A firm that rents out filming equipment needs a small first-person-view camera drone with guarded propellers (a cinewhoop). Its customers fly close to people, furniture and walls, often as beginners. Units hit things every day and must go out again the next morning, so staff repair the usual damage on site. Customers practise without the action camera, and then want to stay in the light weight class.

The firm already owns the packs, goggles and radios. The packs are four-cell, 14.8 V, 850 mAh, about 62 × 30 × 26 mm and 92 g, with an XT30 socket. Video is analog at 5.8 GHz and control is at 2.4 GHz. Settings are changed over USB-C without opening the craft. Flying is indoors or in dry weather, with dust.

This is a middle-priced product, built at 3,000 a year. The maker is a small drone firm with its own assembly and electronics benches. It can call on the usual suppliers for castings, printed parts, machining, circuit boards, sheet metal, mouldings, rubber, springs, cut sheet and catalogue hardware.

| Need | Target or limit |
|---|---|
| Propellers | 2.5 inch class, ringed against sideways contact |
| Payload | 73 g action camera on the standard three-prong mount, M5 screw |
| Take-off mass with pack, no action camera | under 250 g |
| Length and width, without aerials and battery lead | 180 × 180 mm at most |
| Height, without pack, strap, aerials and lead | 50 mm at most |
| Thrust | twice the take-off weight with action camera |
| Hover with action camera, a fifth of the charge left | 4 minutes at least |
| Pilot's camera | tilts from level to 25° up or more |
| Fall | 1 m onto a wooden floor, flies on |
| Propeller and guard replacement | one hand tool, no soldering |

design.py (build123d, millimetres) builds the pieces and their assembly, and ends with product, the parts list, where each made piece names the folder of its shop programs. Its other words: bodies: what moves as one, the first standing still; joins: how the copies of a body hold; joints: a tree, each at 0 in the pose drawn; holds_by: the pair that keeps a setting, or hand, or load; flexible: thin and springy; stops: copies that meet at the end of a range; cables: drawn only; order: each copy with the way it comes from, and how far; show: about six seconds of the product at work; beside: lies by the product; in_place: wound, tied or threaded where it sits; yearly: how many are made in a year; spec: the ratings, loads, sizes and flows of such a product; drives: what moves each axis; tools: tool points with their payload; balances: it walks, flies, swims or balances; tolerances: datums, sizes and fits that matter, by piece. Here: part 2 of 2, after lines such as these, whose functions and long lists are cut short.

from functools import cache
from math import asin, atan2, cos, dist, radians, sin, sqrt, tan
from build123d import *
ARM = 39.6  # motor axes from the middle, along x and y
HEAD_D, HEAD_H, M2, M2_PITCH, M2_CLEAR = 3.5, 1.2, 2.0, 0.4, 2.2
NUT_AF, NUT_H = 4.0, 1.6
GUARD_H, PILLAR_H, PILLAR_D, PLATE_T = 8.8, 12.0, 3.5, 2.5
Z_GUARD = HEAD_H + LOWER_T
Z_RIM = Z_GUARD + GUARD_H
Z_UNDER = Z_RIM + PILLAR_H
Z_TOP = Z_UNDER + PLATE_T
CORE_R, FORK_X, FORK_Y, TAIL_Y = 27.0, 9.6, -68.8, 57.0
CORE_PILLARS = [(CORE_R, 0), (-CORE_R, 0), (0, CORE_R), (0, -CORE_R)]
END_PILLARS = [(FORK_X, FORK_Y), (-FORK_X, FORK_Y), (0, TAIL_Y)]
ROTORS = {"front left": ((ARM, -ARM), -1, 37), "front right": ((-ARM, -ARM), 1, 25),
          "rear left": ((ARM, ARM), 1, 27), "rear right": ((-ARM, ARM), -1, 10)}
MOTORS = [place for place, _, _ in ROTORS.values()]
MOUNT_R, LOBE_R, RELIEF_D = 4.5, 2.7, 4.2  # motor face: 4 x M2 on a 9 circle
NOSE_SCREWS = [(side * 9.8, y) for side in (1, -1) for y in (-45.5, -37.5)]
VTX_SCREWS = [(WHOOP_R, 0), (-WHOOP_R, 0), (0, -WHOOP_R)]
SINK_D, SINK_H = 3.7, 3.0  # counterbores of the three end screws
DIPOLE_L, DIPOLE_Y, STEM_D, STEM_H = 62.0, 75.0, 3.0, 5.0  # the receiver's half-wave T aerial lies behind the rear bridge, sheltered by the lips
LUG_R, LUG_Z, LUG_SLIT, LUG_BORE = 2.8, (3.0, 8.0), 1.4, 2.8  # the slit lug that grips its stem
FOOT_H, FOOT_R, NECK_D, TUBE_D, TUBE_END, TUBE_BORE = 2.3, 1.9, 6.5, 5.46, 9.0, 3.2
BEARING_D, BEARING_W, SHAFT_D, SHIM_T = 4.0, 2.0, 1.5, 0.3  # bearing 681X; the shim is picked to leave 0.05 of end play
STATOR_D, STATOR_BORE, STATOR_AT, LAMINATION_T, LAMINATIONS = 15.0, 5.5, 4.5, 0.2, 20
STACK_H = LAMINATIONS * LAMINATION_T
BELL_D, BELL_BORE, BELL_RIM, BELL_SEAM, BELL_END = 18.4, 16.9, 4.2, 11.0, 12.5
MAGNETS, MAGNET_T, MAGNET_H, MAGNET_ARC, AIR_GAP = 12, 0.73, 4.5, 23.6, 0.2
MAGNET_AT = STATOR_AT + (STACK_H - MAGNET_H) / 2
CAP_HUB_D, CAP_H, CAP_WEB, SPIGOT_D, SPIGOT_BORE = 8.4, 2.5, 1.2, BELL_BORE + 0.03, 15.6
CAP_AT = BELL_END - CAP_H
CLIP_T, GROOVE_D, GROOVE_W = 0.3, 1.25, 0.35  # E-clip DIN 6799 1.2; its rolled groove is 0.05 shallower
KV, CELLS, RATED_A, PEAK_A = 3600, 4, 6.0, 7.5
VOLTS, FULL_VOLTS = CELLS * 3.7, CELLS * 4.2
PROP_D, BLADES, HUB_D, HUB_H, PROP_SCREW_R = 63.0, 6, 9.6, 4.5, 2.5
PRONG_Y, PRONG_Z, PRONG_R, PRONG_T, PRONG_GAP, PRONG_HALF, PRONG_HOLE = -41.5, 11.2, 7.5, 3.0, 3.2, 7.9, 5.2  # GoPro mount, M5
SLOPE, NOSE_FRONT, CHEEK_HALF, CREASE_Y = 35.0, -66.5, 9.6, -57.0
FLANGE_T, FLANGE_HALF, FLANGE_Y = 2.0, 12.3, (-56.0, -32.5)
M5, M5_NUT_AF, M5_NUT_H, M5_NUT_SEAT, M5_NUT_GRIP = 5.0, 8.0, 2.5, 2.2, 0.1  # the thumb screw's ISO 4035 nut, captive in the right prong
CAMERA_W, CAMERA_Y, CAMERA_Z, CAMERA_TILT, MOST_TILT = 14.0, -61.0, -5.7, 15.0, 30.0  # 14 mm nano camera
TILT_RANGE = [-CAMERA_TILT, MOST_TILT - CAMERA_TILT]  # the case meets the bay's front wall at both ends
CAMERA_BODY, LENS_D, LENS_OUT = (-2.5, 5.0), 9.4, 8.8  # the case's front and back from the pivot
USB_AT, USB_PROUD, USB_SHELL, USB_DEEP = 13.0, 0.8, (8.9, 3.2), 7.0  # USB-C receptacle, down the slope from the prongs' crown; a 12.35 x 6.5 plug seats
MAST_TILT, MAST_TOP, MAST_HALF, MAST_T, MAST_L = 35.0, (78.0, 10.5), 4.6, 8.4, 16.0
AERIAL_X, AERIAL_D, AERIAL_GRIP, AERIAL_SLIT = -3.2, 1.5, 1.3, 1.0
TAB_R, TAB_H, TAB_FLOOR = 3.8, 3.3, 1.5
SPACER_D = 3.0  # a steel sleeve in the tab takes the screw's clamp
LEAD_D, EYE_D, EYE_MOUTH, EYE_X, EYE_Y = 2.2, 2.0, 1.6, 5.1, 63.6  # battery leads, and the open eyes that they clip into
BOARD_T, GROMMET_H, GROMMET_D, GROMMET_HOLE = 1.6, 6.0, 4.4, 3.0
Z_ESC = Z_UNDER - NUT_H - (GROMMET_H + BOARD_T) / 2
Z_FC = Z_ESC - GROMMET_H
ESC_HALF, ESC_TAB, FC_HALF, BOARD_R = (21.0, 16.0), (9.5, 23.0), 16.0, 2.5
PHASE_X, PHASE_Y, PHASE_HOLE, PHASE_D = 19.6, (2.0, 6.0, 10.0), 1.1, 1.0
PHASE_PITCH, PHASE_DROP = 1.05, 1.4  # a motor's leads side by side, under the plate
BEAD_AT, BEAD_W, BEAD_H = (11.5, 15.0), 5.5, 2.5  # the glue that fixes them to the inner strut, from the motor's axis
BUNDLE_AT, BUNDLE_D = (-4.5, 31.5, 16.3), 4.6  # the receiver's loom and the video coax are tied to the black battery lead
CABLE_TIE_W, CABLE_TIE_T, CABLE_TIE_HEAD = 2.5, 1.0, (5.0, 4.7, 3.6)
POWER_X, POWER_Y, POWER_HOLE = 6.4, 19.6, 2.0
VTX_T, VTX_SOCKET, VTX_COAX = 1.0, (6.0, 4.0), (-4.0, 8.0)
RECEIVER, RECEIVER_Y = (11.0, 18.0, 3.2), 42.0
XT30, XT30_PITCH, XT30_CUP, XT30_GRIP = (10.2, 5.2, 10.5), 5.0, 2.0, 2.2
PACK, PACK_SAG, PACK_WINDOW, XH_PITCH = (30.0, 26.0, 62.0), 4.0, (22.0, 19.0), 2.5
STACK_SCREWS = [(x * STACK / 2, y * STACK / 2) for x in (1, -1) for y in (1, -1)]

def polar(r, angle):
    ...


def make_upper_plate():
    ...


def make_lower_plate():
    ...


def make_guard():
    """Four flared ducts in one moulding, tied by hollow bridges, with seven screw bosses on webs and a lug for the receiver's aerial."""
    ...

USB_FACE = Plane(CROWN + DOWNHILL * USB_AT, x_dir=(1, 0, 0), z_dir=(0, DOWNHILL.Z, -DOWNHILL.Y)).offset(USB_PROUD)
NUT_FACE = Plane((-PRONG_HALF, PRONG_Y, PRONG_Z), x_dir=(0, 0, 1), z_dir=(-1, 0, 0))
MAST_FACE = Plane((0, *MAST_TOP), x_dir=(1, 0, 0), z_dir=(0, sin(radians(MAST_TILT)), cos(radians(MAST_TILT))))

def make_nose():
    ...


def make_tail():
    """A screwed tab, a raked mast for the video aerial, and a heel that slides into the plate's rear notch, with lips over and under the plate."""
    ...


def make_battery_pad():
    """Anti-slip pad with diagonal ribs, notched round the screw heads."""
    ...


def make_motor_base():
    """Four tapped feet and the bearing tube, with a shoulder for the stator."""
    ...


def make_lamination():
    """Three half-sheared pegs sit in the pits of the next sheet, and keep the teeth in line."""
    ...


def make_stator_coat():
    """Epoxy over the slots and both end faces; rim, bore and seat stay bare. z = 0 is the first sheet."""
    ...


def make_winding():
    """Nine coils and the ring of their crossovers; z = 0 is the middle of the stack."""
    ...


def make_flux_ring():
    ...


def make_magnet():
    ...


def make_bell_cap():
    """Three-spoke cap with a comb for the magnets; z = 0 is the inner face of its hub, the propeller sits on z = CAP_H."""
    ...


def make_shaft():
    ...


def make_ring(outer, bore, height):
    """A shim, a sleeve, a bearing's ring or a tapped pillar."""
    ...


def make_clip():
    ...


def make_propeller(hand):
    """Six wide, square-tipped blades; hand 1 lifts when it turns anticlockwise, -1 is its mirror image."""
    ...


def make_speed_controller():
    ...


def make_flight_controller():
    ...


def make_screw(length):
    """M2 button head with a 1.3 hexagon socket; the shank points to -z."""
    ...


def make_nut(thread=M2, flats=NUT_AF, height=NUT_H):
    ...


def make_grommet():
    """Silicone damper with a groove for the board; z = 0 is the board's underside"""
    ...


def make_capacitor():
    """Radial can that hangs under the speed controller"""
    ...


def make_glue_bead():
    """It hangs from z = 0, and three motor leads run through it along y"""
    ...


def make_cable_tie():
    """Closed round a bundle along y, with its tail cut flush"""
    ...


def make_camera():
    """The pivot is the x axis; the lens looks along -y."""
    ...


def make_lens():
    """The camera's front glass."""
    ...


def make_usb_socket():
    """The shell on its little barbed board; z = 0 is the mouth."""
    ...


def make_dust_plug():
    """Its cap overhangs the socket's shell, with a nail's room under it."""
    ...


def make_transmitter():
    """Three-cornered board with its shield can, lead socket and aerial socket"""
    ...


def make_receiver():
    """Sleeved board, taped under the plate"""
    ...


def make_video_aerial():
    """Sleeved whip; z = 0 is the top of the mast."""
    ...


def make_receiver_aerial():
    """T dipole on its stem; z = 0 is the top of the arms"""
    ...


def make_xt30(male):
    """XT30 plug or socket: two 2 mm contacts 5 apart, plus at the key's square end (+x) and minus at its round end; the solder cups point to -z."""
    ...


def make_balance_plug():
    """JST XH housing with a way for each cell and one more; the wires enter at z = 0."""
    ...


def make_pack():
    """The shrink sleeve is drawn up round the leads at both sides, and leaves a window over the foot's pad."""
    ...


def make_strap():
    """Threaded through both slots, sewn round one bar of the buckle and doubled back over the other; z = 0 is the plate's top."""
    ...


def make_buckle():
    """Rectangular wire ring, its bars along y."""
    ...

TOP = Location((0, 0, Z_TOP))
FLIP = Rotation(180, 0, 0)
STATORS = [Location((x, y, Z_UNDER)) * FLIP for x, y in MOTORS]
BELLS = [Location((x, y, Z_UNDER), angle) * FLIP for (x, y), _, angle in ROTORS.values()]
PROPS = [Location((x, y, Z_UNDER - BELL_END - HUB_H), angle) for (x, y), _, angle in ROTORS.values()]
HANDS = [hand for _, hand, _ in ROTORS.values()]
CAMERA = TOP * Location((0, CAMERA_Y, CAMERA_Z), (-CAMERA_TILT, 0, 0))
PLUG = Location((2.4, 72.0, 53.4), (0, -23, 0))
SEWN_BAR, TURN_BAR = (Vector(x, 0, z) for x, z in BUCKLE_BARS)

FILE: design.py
BUCKLE = TOP * Plane((SEWN_BAR + TURN_BAR) / 2, x_dir=SEWN_BAR - TURN_BAR, z_dir=(SEWN_BAR - TURN_BAR).cross(Vector(0, 1, 0))).location
PACK_PLACE = Location((-62, 116, 0), 22)
PACK_SOCKET = PACK_PLACE * Location((0, 0, 113), (0, -45, -90))
BALANCE_PLUG = PACK_PLACE * Location((-16, 0, 86), (0, -30, 0))
DIPOLE = Location((0, DIPOLE_Y, Z_GUARD + LUG_Z[0]))
BEADS = [Location((0, 0, Z_UNDER), angle) * Pos(Y=ARM * sqrt(2) - sum(BEAD_AT) / 2) for angle in range(45, 360, 90)]
Z_VTX = Z_GUARD + NUT_H
BEARING_AT = (SHIM_T, TUBE_END - BEARING_W)

if __name__ == "__main__":
    base, lamination, winding, flux_ring, magnet = make_motor_base(), make_lamination(), make_winding(), make_flux_ring(), make_magnet()
    coat, cap, shaft, shim, clip = make_stator_coat(), make_bell_cap(), make_shaft(), make_ring(2.4, SHAFT_D + 0.05, SHIM_T), make_clip()
    outer_ring, inner_ring = make_ring(BEARING_D, 2.64, BEARING_W), make_ring(2.56, SHAFT_D, BEARING_W)
    pillar, nut, nylon_nut, grommet = make_ring(PILLAR_D, M2, PILLAR_H), make_nut(), make_nut(), make_grommet()
    assembly = Compound(children=[
        Location((0, 0, Z_UNDER)) * make_upper_plate(),  # Upper plate-1
        Location((0, 0, HEAD_H)) * make_lower_plate(),  # Lower plate-1
        Location((0, 0, Z_GUARD)) * make_guard(),  # Guard-1
        TOP * make_nose(),  # Nose-1
        TOP * make_tail(),  # Tail holder-1
        TOP * make_battery_pad(),  # Battery pad-1
        TOP * make_strap(),  # Strap-1
        BUCKLE * make_buckle(),  # Buckle-1
        *[Location((x, y, Z_RIM)) * pillar for x, y in CORE_PILLARS + END_PILLARS],  # Pillar
        *[m * base for m in STATORS],  # Motor base
        *[m * Pos(Z=STATOR_AT + k * LAMINATION_T) * lamination for m in STATORS for k in range(LAMINATIONS)],  # Stator lamination
        *[m * Pos(Z=STATOR_AT) * coat for m in STATORS],  # Stator coat
        *[m * Pos(Z=STATOR_AT + STACK_H / 2) * winding for m in STATORS],  # Stator winding
        *[m * Pos(Z=z) * outer_ring for m in STATORS for z in BEARING_AT],  # Bearing outer ring
        *[m * Pos(Z=z) * inner_ring for m in BELLS for z in BEARING_AT],  # Bearing inner ring
        *[m * shaft for m in BELLS],  # Motor shaft
        *[m * Pos(Z=CAP_AT) * cap for m in BELLS],  # Bell cap
        *[m * Pos(Z=BELL_RIM) * flux_ring for m in BELLS],  # Flux ring
        *[m * Location((0, 0, MAGNET_AT), k * 360 / MAGNETS - MAGNET_ARC / 2) * magnet for m in BELLS for k in range(MAGNETS)],  # Rotor magnet
        *[m * shim for m in BELLS],  # Shim
        *[m * Pos(Z=-CLIP_T) * clip for m in BELLS],  # Shaft clip
        *[p * make_propeller(1) for p, hand in zip(PROPS, HANDS) if hand > 0],  # Propeller CCW
        *[p * make_propeller(-1) for p, hand in zip(PROPS, HANDS) if hand < 0],  # Propeller CW
        Location((0, 0, Z_ESC)) * make_speed_controller(),  # Speed controller-1
        Location((0, 0, Z_FC)) * make_flight_controller(),  # Flight controller-1
        Location((0, POWER_Y, Z_ESC)) * make_capacitor(),  # Capacitor-1
        *[Location((x, y, z)) * grommet for z in (Z_ESC, Z_FC) for x, y in STACK_SCREWS],  # Grommet
        *[place * make_glue_bead() for place in BEADS],  # Glue bead
        Location(BUNDLE_AT, (0, -125, 0)) * make_cable_tie(),  # Cable tie-1
        Location((0, 0, Z_VTX)) * make_transmitter(),  # Video transmitter-1
        Location((0, RECEIVER_Y, Z_UNDER)) * make_receiver(),  # Receiver-1
        TOP * MAST_FACE.location * Pos(X=AERIAL_X) * make_video_aerial(),  # Video aerial-1
        DIPOLE * make_receiver_aerial(),  # Receiver aerial-1
        CAMERA * make_camera(),  # Camera-1
        CAMERA * Location((0, 1 - LENS_OUT, 0), (90, 0, 0)) * make_lens(),  # Camera lens-1
        TOP * USB_FACE.location * make_usb_socket(),  # USB socket-1
        TOP * USB_FACE.location * make_dust_plug(),  # Dust plug-1
        PLUG * make_xt30(True),  # Battery plug-1
        PACK_PLACE * make_pack(),  # Battery pack-1
        PACK_SOCKET * make_xt30(False),  # Pack socket-1
        BALANCE_PLUG * make_balance_plug(),  # Balance plug-1
        *[TOP * Pos(x, y) * Pos(*polar(MOUNT_R, a)) * make_screw(5) for x, y in MOTORS for a in range(0, 360, 90)],  # Motor screw
        *[p * Pos(X=side * PROP_SCREW_R) * FLIP * make_screw(7) for p in PROPS for side in (1, -1)],  # Propeller screw
        *[TOP * Pos(x, y) * make_screw(6) for x, y in CORE_PILLARS + END_PILLARS[:2]],  # Plate screw
        *[TOP * Pos(x, y, FLANGE_T) * make_screw(7) for x, y in NOSE_SCREWS],  # Nose screw
        TOP * Pos(0, TAIL_Y) * make_ring(SPACER_D, M2_CLEAR, TAB_FLOOR),  # Tail sleeve-1
        TOP * Pos(0, TAIL_Y, TAB_FLOOR) * make_screw(7),  # Tail screw-1
        *[Location((x, y, Z_GUARD + SINK_H)) * FLIP * make_screw(10) for x, y in END_PILLARS],  # Guard screw
        *[Location((x, y, HEAD_H)) * FLIP * make_screw(16) for x, y in CORE_PILLARS],  # Lower plate screw
        *[TOP * Pos(x, y) * make_screw(18) for x, y in STACK_SCREWS],  # Stack screw
        *[Location((x, y, HEAD_H)) * FLIP * make_screw(6) for x, y in VTX_SCREWS],  # Transmitter screw
        *[TOP * Location((side * (CHEEK_HALF - 1), CAMERA_Y, CAMERA_Z), (0, side * 90, 0)) * make_screw(4) for side in (1, -1)],  # Camera screw
        *[Location((x, y, Z_UNDER - NUT_H)) * nut for x, y in NOSE_SCREWS],  # Nose nut
        TOP * NUT_FACE.offset(-M5_NUT_SEAT).location * make_nut(M5, M5_NUT_AF, M5_NUT_H),  # Mount nut-1
        *[Location((x, y, z)) * nylon_nut for z in (Z_UNDER - NUT_H, Z_UNDER - 2 * NUT_H - 2 * GROMMET_H) for x, y in STACK_SCREWS],  # Stack nut
        *[Location((x, y, z)) * nylon_nut for z in (Z_GUARD, Z_VTX + VTX_T) for x, y in VTX_SCREWS],  # Transmitter nut
    ])


# ---------------------------------------------------------------- wiring
JST_PITCH, JST_MID, JST_MOUTH = 1.0, 1.5, 15.4  # JST SH sockets: pitch, height of the wires, mouths from the boards' middle
CAMERA_SOCKET_X, USB_SOCKET_X = 3.95, -3.45
ESC_TOP, FC_TOP = Z_ESC + BOARD_T, Z_FC + BOARD_T
Z_LOOM, Z_LOOP = FC_TOP + 1.5, Z_VTX + VTX_T + 2.6  # looms between the boards, and over the transmitter


def lead(d, colour, stations):
    """One wire through stations (point, heading[, body])."""
    return {"d": d, "finish": f"{colour} plastic",
            "through": [[body[0] if body else "frame", [round(v, 2) for v in Vector(point)], [round(v, 3) for v in Vector(way).normalized()]]
                        for point, way, *body in stations]}


def harness(colours, across, stations):
    """30 AWG wires side by side at the socket's pitch."""
    ways, ribs = [Vector(station[1]).normalized() for station in stations], [Vector(across)]
    for before, way in zip(ways, ways[1:]):
        ribs.append(ribs[-1] - (before + way) * ribs[-1].dot(way) / (1 + before.dot(way)))
    return [lead(0.7, colour, [(Vector(point) + rib * JST_PITCH * (k - (len(colours) - 1) / 2), *rest) for (point, *rest), rib in zip(stations, ribs)])
            for k, colour in enumerate(colours)]


def phase_leads(sx, sy):
    """A motor's three leads: from its coils, out between two feet, through the glue under the inner strut, and flat onto their lands on the board's open underside."""
    leads, z = [], Z_ESC - PHASE_D / 2
    for k, pad_y in zip((1, 0, -1), PHASE_Y):
        inward = lambda r, z: (ARM + (PHASE_PITCH * k - r) / sqrt(2), ARM - (PHASE_PITCH * k + r) / sqrt(2), z)
        stations = [(inward(5.0, Z_UNDER - 3.1), (-1, -1, 0.05)), *[(inward(r, Z_UNDER - PHASE_DROP), (-1, -1, 0)) for r in BEAD_AT],
                    ((PHASE_X + 6.4 + 1.1 * k, pad_y + 4.4, z + 0.3), (0, -1, -0.15)), ((ESC_HALF[0] + 0.5, pad_y, z), (-1, 0, 0)), ((PHASE_X - 0.5, pad_y, z), (-1, 0, 0))]
        leads.append(lead(PHASE_D, "black", [[(sx * x, sy * y, z) for x, y, z in station] for station in stations]))
    return leads


def power_lead(side, colour, bulge):
    """From a solder cup of the plug, down beside the mast, through its eye, and forward between the ducts onto its land under the board."""
    cup, out = (PLUG * Pos(side * XT30_PITCH / 2, 0, -z) for z in (XT30_CUP, XT30_CUP + 1))
    z = Z_ESC - LEAD_D / 2
    return lead(LEAD_D, colour, [(cup.position, out.position - cup.position), bulge, *[((side * EYE_X, EYE_Y, face), BELOW) for face in (Z_TOP, Z_UNDER)],
                                 ((side * EYE_X, EYE_Y - 3 * LEAD_D, z), FORWARD), ((side * 4.5, ARM, z), FORWARD),
                                 *[((side * POWER_X, POWER_Y + y, z), FORWARD) for y in (4, -1)]])


def on(place, point, way, *body):
    """A station given in a piece's own coordinates."""
    at = (place * Pos(*point)).position
    return at, (place * Pos(*(Vector(point) + Vector(way)))).position - at, *body


def through_tie(x, z):
    """The two stations of a wire that runs aft through the cable tie, off the bundle's middle by x and z."""
    return [(Vector(BUNDLE_AT) + Vector(x, side * CABLE_TIE_HEAD[1] / 2, z), AFT) for side in (-1, 1)]


FORWARD, AFT, ABOVE, BELOW = (0, -1, 0), (0, 1, 0), (0, 0, 1), (0, 0, -1)
MAST, USB = TOP * MAST_FACE.location, TOP * USB_FACE.location
# Rails
#   VBAT  14.8 V (16.8 full), 30 A peak: pack, XT30, 18 AWG pair, speed controller with 220 uF. There is no main switch: the plug is the cut-off.
#         That capacitor is a polymer type: its low resistance keeps the rail from ringing over the gate drivers' limit when the pack is plugged in.
#         The pack has no protection board, as flight packs have none: the flight controller measures its voltage and warns at 14 V.
#         A 1.5 A fuse on the speed controller guards the thin wires to the flight controller and all beyond it.
#   5 V   1 A: step-down converter on the flight controller; feeds the camera.
#   4.5 V 0.5 A: from the converter or from USB, through a diode each; feeds the receiver and the regulator. USB reaches nothing else.
#   3.3 V 0.6 A: regulator on the flight controller; feeds processor, gyro, barometer, overlay chip and log memory.
#   3.3 V 0.15 A: regulator on the speed controller; feeds its four processors and the shunt's amplifier.
# Loads
#   Motors 1 to 4, 6 A rated, 7.5 A peak: a processor, three gate drivers and a three-phase bridge each on the speed controller, three 26 AWG leads.
#   Flight controller: 7 wires from the speed controller (VBAT, ground, current, four motor signals).
#   Camera, 5 V 0.1 A: 3 wires. USB socket: 4 wires. Receiver, 4.5 V 0.1 A: 4 wires in a 5-way plug, and a coax.
#   Video transmitter, VBAT 0.3 A: 4 wires in a 6-way plug, and a coax. It idles at 25 mW until the craft is armed.
#   Stop: the radio's arming switch or the loss of its signal ends all four motor signals.
CABLES = [
    *[wire for sx in (1, -1) for sy in (1, -1) for wire in phase_leads(sx, sy)],
    power_lead(1, "red", ((7.4, 70.5, 41.0), (-0.1, -0.3, -1))),
    power_lead(-1, "black", ((-0.6, 69.0, 37.6), (-0.75, -0.45, -0.9))),
    *[lead(3.0, "black", [on(PLUG, (side * XT30_PITCH / 2, 0, z), BELOW) for z in (0, -2 * XT30_CUP)]) for side in (1, -1)],  # shrink sleeves
    *[lead(2.8, colour, [on(PACK_PLACE, (PACK[0] / 2 - 2.2, -side * 1.5, PACK[2] - 0.3), ABOVE), on(PACK_PLACE, (x, -side * 2, 88), (-0.1, 0, 1)),
                         on(PACK_SOCKET, (side * XT30_PITCH / 2, 0, -XT30_CUP), ABOVE)]) for side, x, colour in ((1, 12.6, "red"), (-1, 16.6, "black"))],
    *[lead(1.2, "red" if k == 2 else "black", [on(PACK_PLACE, (2.4 - PACK[0] / 2, -1.3 * k, PACK[2] - 0.3), (0.3, 0, 1)), on(PACK_PLACE, (k - 10, -k, 74 + k), (-0.1, 0, 1)),
                                               on(BALANCE_PLUG, (k * XH_PITCH, 0, 0), ABOVE)]) for k in range(-2, 3)],
    *harness(["red", "black", "yellow", "white", "white", "white", "white"], (1, 0, 0),
             [((0, -JST_MOUTH, ESC_TOP + JST_MID), FORWARD), ((0, -JST_MOUTH - 3.6, (ESC_TOP + FC_TOP) / 2 + JST_MID), (0, 0, -1)),
              ((0, -JST_MOUTH, FC_TOP + JST_MID), AFT)]),
    # The looms keep to the spine, between the ducts' mouths.
    *harness(["yellow", "black", "red"], (1, 0, 0),
             [((CAMERA_SOCKET_X, -JST_MOUTH, Z_FC - JST_MID), FORWARD), ((3.9, -21, 12.8), (0, -1, 0.6)), ((3.4, -28, 14.5), (-0.15, -1, 0)),
              ((1.0, -43, 14.4), (-0.1, -1, 0.1)), on(CAMERA, (0, CAMERA_BODY[1], 0), FORWARD, "camera")]),
    *harness(["black", "green", "white", "red"], (1, 0, 0),
             [((USB_SOCKET_X, -JST_MOUTH, Z_FC - JST_MID), FORWARD), ((-3.8, -21, 12.8), (0, -1, 0.6)), ((-3.8, -28, 16.5), (0.15, -1, 0.3)),
              ((-0.4, -44, 19.0), (0.1, -1, 0.25)), ((0, -49.8, Z_UNDER), (0, -0.45, 1)), on(USB, (0, -0.9, -USB_DEEP), ABOVE)]),
    *harness(["red", "black", "white", "blue"], AFT,
             [((-JST_MOUTH, -JST_PITCH / 2, Z_FC - JST_MID), (-1, 0, 0)), ((-17.6, -0.5, Z_FC - JST_MID), (-1, 0, 0)), ((-19.9, -0.5, 12.9), ABOVE),
              ((-17.6, -0.5, Z_LOOM), (1, 0, 0)), ((-10.0, -0.5, Z_LOOM), (1, 0, 0)), ((-5.4, 4.1, Z_LOOM), AFT), ((-5.3, 20.0, Z_LOOM - 0.3), AFT),
              *through_tie(0.1, -0.8), ((-0.8, 41.0, Z_LOOM + 0.7), (0.3, 1, 0.4)), ((0, 48.0, Z_UNDER - RECEIVER[2] - 0.3), (0, 1, 0.3))]),
    # The transmitter's loom and coax each lie in a loop, so that it is plugged with the lower plate held 30 below the guard.
    *harness(["green", "yellow", "black", "red"], AFT,
             [((JST_MOUTH, 0, Z_FC - JST_MID), (1, 0, 0)), ((20.6, 0, 12.8), (1, 0, 0)), ((23.1, 0, 10.3), BELOW), ((20.6, 0, Z_LOOP), (-1, 0, 0)),
              ((8.0, -3.6, Z_LOOP), (-1, -0.3, 0)), ((-5.0, -5.4, Z_LOOP), (-1, 0, 0)), ((-9.7, -0.7, Z_LOOP), AFT), ((-5.0, VTX_SOCKET[1], Z_LOOP - 0.3), (1, 0, -0.1)),
              ((*VTX_SOCKET, Z_VTX + VTX_T + JST_MID), (1, 0, 0))]),
    lead(0.8, "grey", [((VTX_COAX[0], VTX_COAX[1] + 1.2, Z_VTX + VTX_T + 1.3), AFT), ((0.8, 15.0, 7.6), (1, 0, 0.1)), ((5.6, 10.4, 8.8), (0, -1, 0.1)),
                       ((0.6, 5.6, 9.2), (-1, 0, 0)), ((-4.4, 10.4, 9.4), AFT), ((-4.6, 19, 11.4), (0, 1, 0.4)), *through_tie(0.1, -1.7), ((-2.8, 56, 14.5), (0, 1, 0.2)),
                       on(MAST, (AERIAL_X, 0, -MAST_L - 3), ABOVE), on(MAST, (AERIAL_X, 0, -MAST_L), ABOVE)]),
    lead(0.8, "grey", [((2.6, RECEIVER_Y + RECEIVER[1] / 2, Z_UNDER - 1.8), AFT), ((2.6, 58.5, 18.4), (0, 1, -0.7)), ((7.0, 66.0, 14.0), (0.3, 1, 0)),
                       ((2.0, 73.5, 16.0), (-1, 0.6, -0.3)), on(DIPOLE, (0, 0, STEM_H), BELOW)]),
]


# ---------------------------------------------------------------- product
def copies(name, count, group=0):
    """The names of one group of count copies."""
    return [f"{name}-{group * count + k + 1}" for k in range(count)]


def put(names, way, travel):
    return {"put": [names] if isinstance(names, str) else names, "from": list(way), "travel": travel}


def screw(length):
    return {"bought": f"button head socket screw M2x{length}, steel 10.9, with nylon locking patch", "material": "steel", "finish": "blackened steel",
            "threads": [{"male": True, "d": M2, "pitch": M2_PITCH, "from": [0, 0, 0], "to": [0, 0, -length]}]}


def stock_propeller(sense):
    return {"bought": f"six-blade duct propeller 63 mm, T-mount, {sense}", "material": "PC", "finish": "#b9bab6 plastic"}


def tapped(start, end):
    return {"male": False, "d": M2, "pitch": M2_PITCH, "from": list(start), "to": list(end)}


def propeller(k):
    return f"Propeller {'CCW' if HANDS[k] > 0 else 'CW'}-{HANDS[:k + 1].count(HANDS[k])}"


def rotor_copies(k):
    return [*(f"{name}-{k + 1}" for name in ("Flux ring", "Bell cap", "Motor shaft", "Shim", "Shaft clip")), propeller(k),
            *copies("Rotor magnet", MAGNETS, k), *copies("Bearing inner ring", 2, k), *copies("Propeller screw", 2, k)]


def motor_joins(k):
    base, coat, shaft, ring, cap = (f"{name}-{k + 1}" for name in ("Motor base", "Stator coat", "Motor shaft", "Flux ring", "Bell cap"))
    laminations = copies("Stator lamination", LAMINATIONS, k)
    return [*[[sheet, base, "glue"] for sheet in laminations], [coat, laminations[0], "glue"], [f"Stator winding-{k + 1}", coat, "tie"],
            *[[race, base, "glue"] for race in copies("Bearing outer ring", 2, k)],
            [copies("Bearing inner ring", 2, k)[0], shaft, "press"],  # a sliding fit: its balls keep this ring in place
            [shaft, cap, "press"], [ring, cap, "press"], [propeller(k), shaft, "press"],
            *[[magnet, seat, "glue"] for magnet in copies("Rotor magnet", MAGNETS, k) for seat in (ring, cap)], [f"Shaft clip-{k + 1}", shaft, "snap"]]


def motor_steps(k):
    n, races = k + 1, zip(copies("Bearing outer ring", 2, k), copies("Bearing inner ring", 2, k))
    first, *sheets = copies("Stator lamination", LAMINATIONS, k)
    return [{"group": f"bell {n}", "steps": [  # the finished bell is balanced with a dab of epoxy in its dish
                {"put": [f"Bell cap-{n}"]}, put(f"Motor shaft-{n}", ABOVE, 12), put(f"Flux ring-{n}", ABOVE, 15), put(copies("Rotor magnet", MAGNETS, k), ABOVE, 12)]},
            {"group": f"stator {n}", "steps": [  # the die stacks the sheets peg in pit; the stack is dipped, then wound
                {"put": [first]}, *[put(sheet, BELOW, 1) for sheet in sheets],
                {"put": [f"Stator coat-{n}"], "in_place": "poured"}, {"put": [f"Stator winding-{n}"], "in_place": "wound"}]},
            {"group": f"motor {n}", "steps": [
                {"put": [f"Motor base-{n}"]}, put(f"@stator {n}", BELOW, 8), *[put(list(pair), way, 6) for pair, way in zip(races, (ABOVE, BELOW))],
                put(f"@bell {n}", BELOW, 15), put(f"Shim-{n}", ABOVE, 4), put(f"Shaft clip-{n}", (*polar(-1, list(ROTORS.values())[k][2]), 0), 10)]},
            put(f"@motor {n}", BELOW, 20), put(copies("Motor screw", 4, k), ABOVE, 10)]


def board_steps(name, k):
    return [{"group": name.lower(), "steps": [{"put": [f"{name}-1"]}, put(copies("Grommet", 4, k), ABOVE, 8), *[put("Capacitor-1", BELOW, 6)] * (k == 0)]},
            put(f"@{name.lower()}", BELOW, 25)]


TORQUE_PER_A = 60 / (2 * 3.1416 * KV)  # N m
SPIN = KV * VOLTS * 6  # degrees a second, unloaded
NYLON_NUT = {"bought": "nylon hexagon nut M2", "material": "PA6", "finish": "black plastic", "threads": [tapped((0, 0, 0), (0, 0, NUT_H))]}
BEARING = {"bought": "ball bearing 681XZZ 1.5 x 4 x 2", "material": "bearing steel", "finish": "steel"}
CAMERA_UNIT = "analog FPV nano camera 14 mm with brass M2 inserts, 5 V 0.5 W"
CARBON = {"material": "phenolic laminate", "finish": "#3a3b3f plastic"}
TPU = {"material": "TPU", "finish": "#a3a69c plastic"}
spin = lambda turns: {f"{name} rotor": hand * 360 * turns for name, (_, hand, _) in ROTORS.items()}

product = {
    "name": "2.5 inch cinewhoop FPV drone",
    "yearly": 3000,
    "pieces": {
        "Upper plate": {"folder": "upper_plate", **CARBON},
        "Lower plate": {"folder": "lower_plate", **CARBON},
        "Guard": {"folder": "guard", "material": "PP", "finish": "#26272c plastic"},
        "Nose": {"folder": "nose", **TPU},
        "Tail holder": {"folder": "tail_holder", **TPU},
        "Battery pad": {"folder": "battery_pad", "material": "rubber EPDM", "finish": "#2e2e30 rubber"},
        "Motor base": {"folder": "motor_base", "material": "aluminium 6061-T6", "finish": "aluminium",
                       "threads": [tapped((*polar(MOUNT_R, a), 0), (*polar(MOUNT_R, a), FOOT_H)) for a in range(0, 360, 90)]},
        "Stator lamination": {"folder": "stator_lamination", "material": "electrical steel M270-35A", "finish": "steel"},
        "Motor shaft": {"folder": "motor_shaft", "material": "stainless steel 420", "finish": "steel"},
        "Bell cap": {"folder": "bell_cap", "material": "aluminium 6061-T6", "finish": "aluminium",
                     "threads": [tapped((x, 0, CAP_H), (x, 0, 0)) for x in (PROP_SCREW_R, -PROP_SCREW_R)]},
        "Flux ring": {"folder": "flux_ring", "material": "mild steel S235", "finish": "nickel"},
        "Speed controller": {"folder": "speed_controller", "material": "FR4", "finish": "black"},
        "Flight controller": {"folder": "flight_controller", "material": "FR4", "finish": "black"},
        "Propeller CCW": stock_propeller("anticlockwise"), "Propeller CW": stock_propeller("clockwise"),
        "Stator coat": {"bought": "epoxy resin for slot insulation, class F, dipped 0.12 thick", "material": "resin", "finish": "#3f8f5a plastic"},
        "Stator winding": {"bought": "enamelled copper wire, three-phase motor stator winding 1504, 3600 KV, 16.8 V 7.5 A", "material": "copper", "finish": "copper", "grams": 1.6},
        "Rotor magnet": {"bought": "motor rotor arc magnet N45H", "material": "neodymium", "finish": "nickel", "grams": 0.09},
        "Bearing outer ring": {**BEARING, "grams": 0.09},
        "Bearing inner ring": {**BEARING, "grams": 0.04},
        "Shim": {"bought": "brass shim washer 1.5 x 2.4 x 0.3", "material": "brass", "finish": "brass"},
        "Shaft clip": {"bought": "E-clip DIN 6799 size 1.2", "material": "spring steel", "finish": "steel", "flexible": True},
        "Pillar": {"bought": "aluminium round spacer M2 x 12, threaded, outside 3.5", "material": "aluminium", "finish": "black anodised",
                   "threads": [tapped((0, 0, 0), (0, 0, PILLAR_H))]},
        "Tail sleeve": {"bought": "stainless steel spacer sleeve 2.2 x 3 x 1.5", "material": "stainless steel 304", "finish": "steel"},
        "Strap": {"bought": "hook-and-loop battery strap 10 x 170", "material": "fabric", "finish": "#222226 fabric", "grams": 1.8},
        "Buckle": {"bought": "steel wire strap buckle 10", "material": "steel", "finish": "chrome"},
        "Capacitor": {"bought": "polymer electrolytic capacitor 220 uF 25 V, ESR 25 mOhm, 6.3 x 11", "material": "aluminium", "finish": "black plastic", "grams": 0.6},
        "Grommet": {"bought": "silicone stack grommet M2 x 6", "material": "silicone", "finish": "yellow rubber"},
        "Glue bead": {"bought": "polyurethane resin adhesive, flexible when cured", "material": "resin", "finish": "black plastic"},
        "Cable tie": {"bought": "cable tie 2.5 x 100, nylon, 80 N", "material": "pa66", "finish": "black plastic", "grams": 0.3, "flexible": True},
        "Video transmitter": {"bought": "5.8 GHz analog video transmitter module, switchable 25 to 600 mW, 7 to 26 V", "material": "FR4", "finish": "black plastic", "grams": 3.5},
        "Receiver": {"bought": "2.4 GHz ExpressLRS receiver module, 5 V", "material": "FR4", "finish": "black plastic", "grams": 1.0},
        "Video aerial": {"bought": "5.8 GHz coaxial whip aerial", "material": "PVC", "finish": "#d8d8d8 plastic", "grams": 0.5},
        "Receiver aerial": {"bought": "2.4 GHz T dipole aerial, 62 across, on coax", "material": "PVC", "finish": "black plastic", "grams": 0.6},
        "Camera": {"bought": CAMERA_UNIT, "material": "ABS", "finish": "black plastic", "grams": 3.4,
                   "threads": [tapped((side * CAMERA_W / 2, 0, 0), (side * (CAMERA_W / 2 - 3), 0, 0)) for side in (1, -1)]},
        "Camera lens": {"bought": CAMERA_UNIT, "material": "glass", "finish": "#1c2438 plastic", "grams": 0.1},
        "USB socket": {"bought": "USB-C extension socket", "material": "steel", "finish": "blackened steel", "grams": 0.8},
        "Dust plug": {"bought": "silicone USB-C dust plug", "material": "silicone", "finish": "#45464f rubber"},
        "Battery plug": {"bought": "XT30 plug, 15 A, 30 A peak", "material": "PA6", "finish": "#e8b020 plastic", "grams": 1.0},
        "Battery pack": {"bought": "lithium polymer battery pack 4S 14.8 V 850 mAh 70C", "material": "PVC", "finish": "#f09a1a plastic", "grams": 90},
        "Pack socket": {"bought": "XT30 socket, 15 A, 30 A peak", "material": "PA6", "finish": "black plastic", "grams": 1.0},
        "Balance plug": {"bought": "JST XH plug, 5 ways", "material": "PA6", "finish": "black plastic", "grams": 0.5},

        "Motor screw": screw(5), "Propeller screw": screw(7), "Plate screw": screw(6), "Nose screw": screw(7), "Tail screw": screw(7),
        "Guard screw": screw(10), "Lower plate screw": screw(16), "Stack screw": screw(18), "Transmitter screw": screw(6), "Camera screw": screw(4),
        "Nose nut": {"bought": "ISO4032 M2"}, "Mount nut": {"bought": "ISO4035 M5"}, "Stack nut": NYLON_NUT, "Transmitter nut": NYLON_NUT,
    },
    "bodies": {"frame": ["Upper plate-1"], **{f"{name} rotor": rotor_copies(k) for k, name in enumerate(ROTORS)},
               "camera": ["Camera-1", "Camera lens-1", *copies("Camera screw", 2)]},
    "joins": [*[join for k in range(4) for join in motor_joins(k)],
              ["Battery pad-1", "Upper plate-1", "glue"], ["Receiver-1", "Upper plate-1", "glue"],  # both by adhesive tape
              ["Strap-1", "Upper plate-1", "tie"], ["Buckle-1", "Strap-1", "linked"],  # threaded through two slots; it comes with the buckle sewn in
              *[[g, f"{board}-1", "snap"] for k, board in enumerate(("Speed controller", "Flight controller")) for g in copies("Grommet", 4, k)],
              *[[bead, "Upper plate-1", "glue"] for bead in copies("Glue bead", 4)],
              ["Capacitor-1", "Speed controller-1", "solder"], ["Video aerial-1", "Tail holder-1", "press"], ["Receiver aerial-1", "Guard-1", "press"],
              ["USB socket-1", "Nose-1", "snap"], ["Dust plug-1", "USB socket-1", "press"], ["Mount nut-1", "Nose-1", "press"]],
    "joints": [*[{"name": f"{name} rotor", "type": "hinge", "on": "frame", "moves": f"{name} rotor", "at": [x, y, Z_UNDER - STATOR_AT], "axis": [0, 0, 1]}
                 for name, ((x, y), _, _) in ROTORS.items()],
               {"name": "camera tilt", "type": "hinge", "on": "frame", "moves": "camera", "at": list(CAMERA.position), "axis": [-1, 0, 0],
                "range": TILT_RANGE, "holds_by": ["Camera-1", "Nose-1"]}],
    "stops": [{"joint": "camera tilt", "at": end, "between": ["Camera-1", "Nose-1"]} for end in TILT_RANGE],
    "drives": [{"joint": f"{name} rotor", "by": [f"Stator winding-{k + 1}", f"Rotor magnet-{k * MAGNETS + 1}"],
                "rated": round(RATED_A * TORQUE_PER_A, 3), "peak": round(PEAK_A * TORQUE_PER_A, 3), "speed": round(SPIN, -3)} for k, name in enumerate(ROTORS)],
    "tools": [{"on": "Nose-1", "at": [0, PRONG_Y, Z_TOP + PRONG_Z], "payload_kg": 0.073}],
    "balances": True,
    "beside": ["Battery pack-1"],
    "cables": CABLES,
    "order": [
        {"put": ["Upper plate-1"]}, put("Battery pad-1", ABOVE, 10),
        *[step for k in range(4) for step in motor_steps(k)],
        put("Nose-1", FORWARD, 45), put(copies("Nose screw", 4), ABOVE, 22), put(copies("Nose nut", 4), BELOW, 8), put("Mount nut-1", NUT_FACE.z_dir, 6),
        put("USB socket-1", USB_FACE.z_dir, 12), put("Dust plug-1", USB_FACE.z_dir, 10),
        put(["Camera-1", "Camera lens-1"], BELOW, 20), put("Camera screw-1", (1, 0, 0), 8), put("Camera screw-2", (-1, 0, 0), 8),
        put(copies("Stack screw", 4), ABOVE, 22), put(copies("Stack nut", 4), BELOW, 18),
        {"put": ["Strap-1"], "in_place": "threaded"}, {"put": ["Buckle-1"], "in_place": "threaded"},
        # The battery leads are soldered on at the bench, before the capacitor. The motor leads follow with the frame upside down, while the board lies open.
        *board_steps("Speed controller", 0), put("Battery plug-1", ABOVE, 10), {"put": copies("Glue bead", 4), "in_place": "poured"},
        put("Receiver-1", BELOW, 10), *board_steps("Flight controller", 1), put(copies("Stack nut", 4, 1), BELOW, 6),
        put("Tail holder-1", AFT, 22), put("Tail sleeve-1", ABOVE, 6),  # with the battery leads clipped into its eyes
        put(copies("Pillar", 7), BELOW, 14), put([*copies("Plate screw", 6), "Tail screw-1"], ABOVE, 9), put("Video aerial-1", MAST_FACE.z_dir, 20),
        {"put": ["Cable tie-1"], "in_place": "tied"},
        put("Guard-1", BELOW, 15), put(copies("Guard screw", 3), BELOW, 15), put("Receiver aerial-1", BELOW, 10),
        {"group": "floor", "steps": [
            {"put": ["Lower plate-1"]}, put(copies("Transmitter screw", 3), BELOW, 8), put(copies("Transmitter nut", 3), ABOVE, 8),
            put("Video transmitter-1", ABOVE, 8), put(copies("Transmitter nut", 3, 1), ABOVE, 6)]},
        put("@floor", BELOW, 30), put(copies("Lower plate screw", 4), BELOW, 18),
        put([propeller(k) for k in range(4)], BELOW, 15), put(copies("Propeller screw", 8), BELOW, 15),
        put(["Battery pack-1", "Pack socket-1", "Balance plug-1"], ABOVE, 10)],  # bought as one, with its leads
    "show": [*[{"move": {"camera tilt": end}, "seconds": 0.7} for end in TILT_RANGE],
             {"move": spin(1), "seconds": 1.5, "steady": True}, {"move": spin(8), "seconds": 3.5, "steady": True}],
    "tolerances": {  # the cap's press fit; the ring's bore is gauged before plating
        "Flux ring": {"features": [{"at": [BELL_BORE / 2, 0, MAGNET_H], "size": "H7"}]},
        "Bell cap": {"features": [{"at": [SPIGOT_D / 2, 0, 0], "size": "js7"}]}},
    "spec": {"grams": 146, "volts": VOLTS, "watts": 84},
}
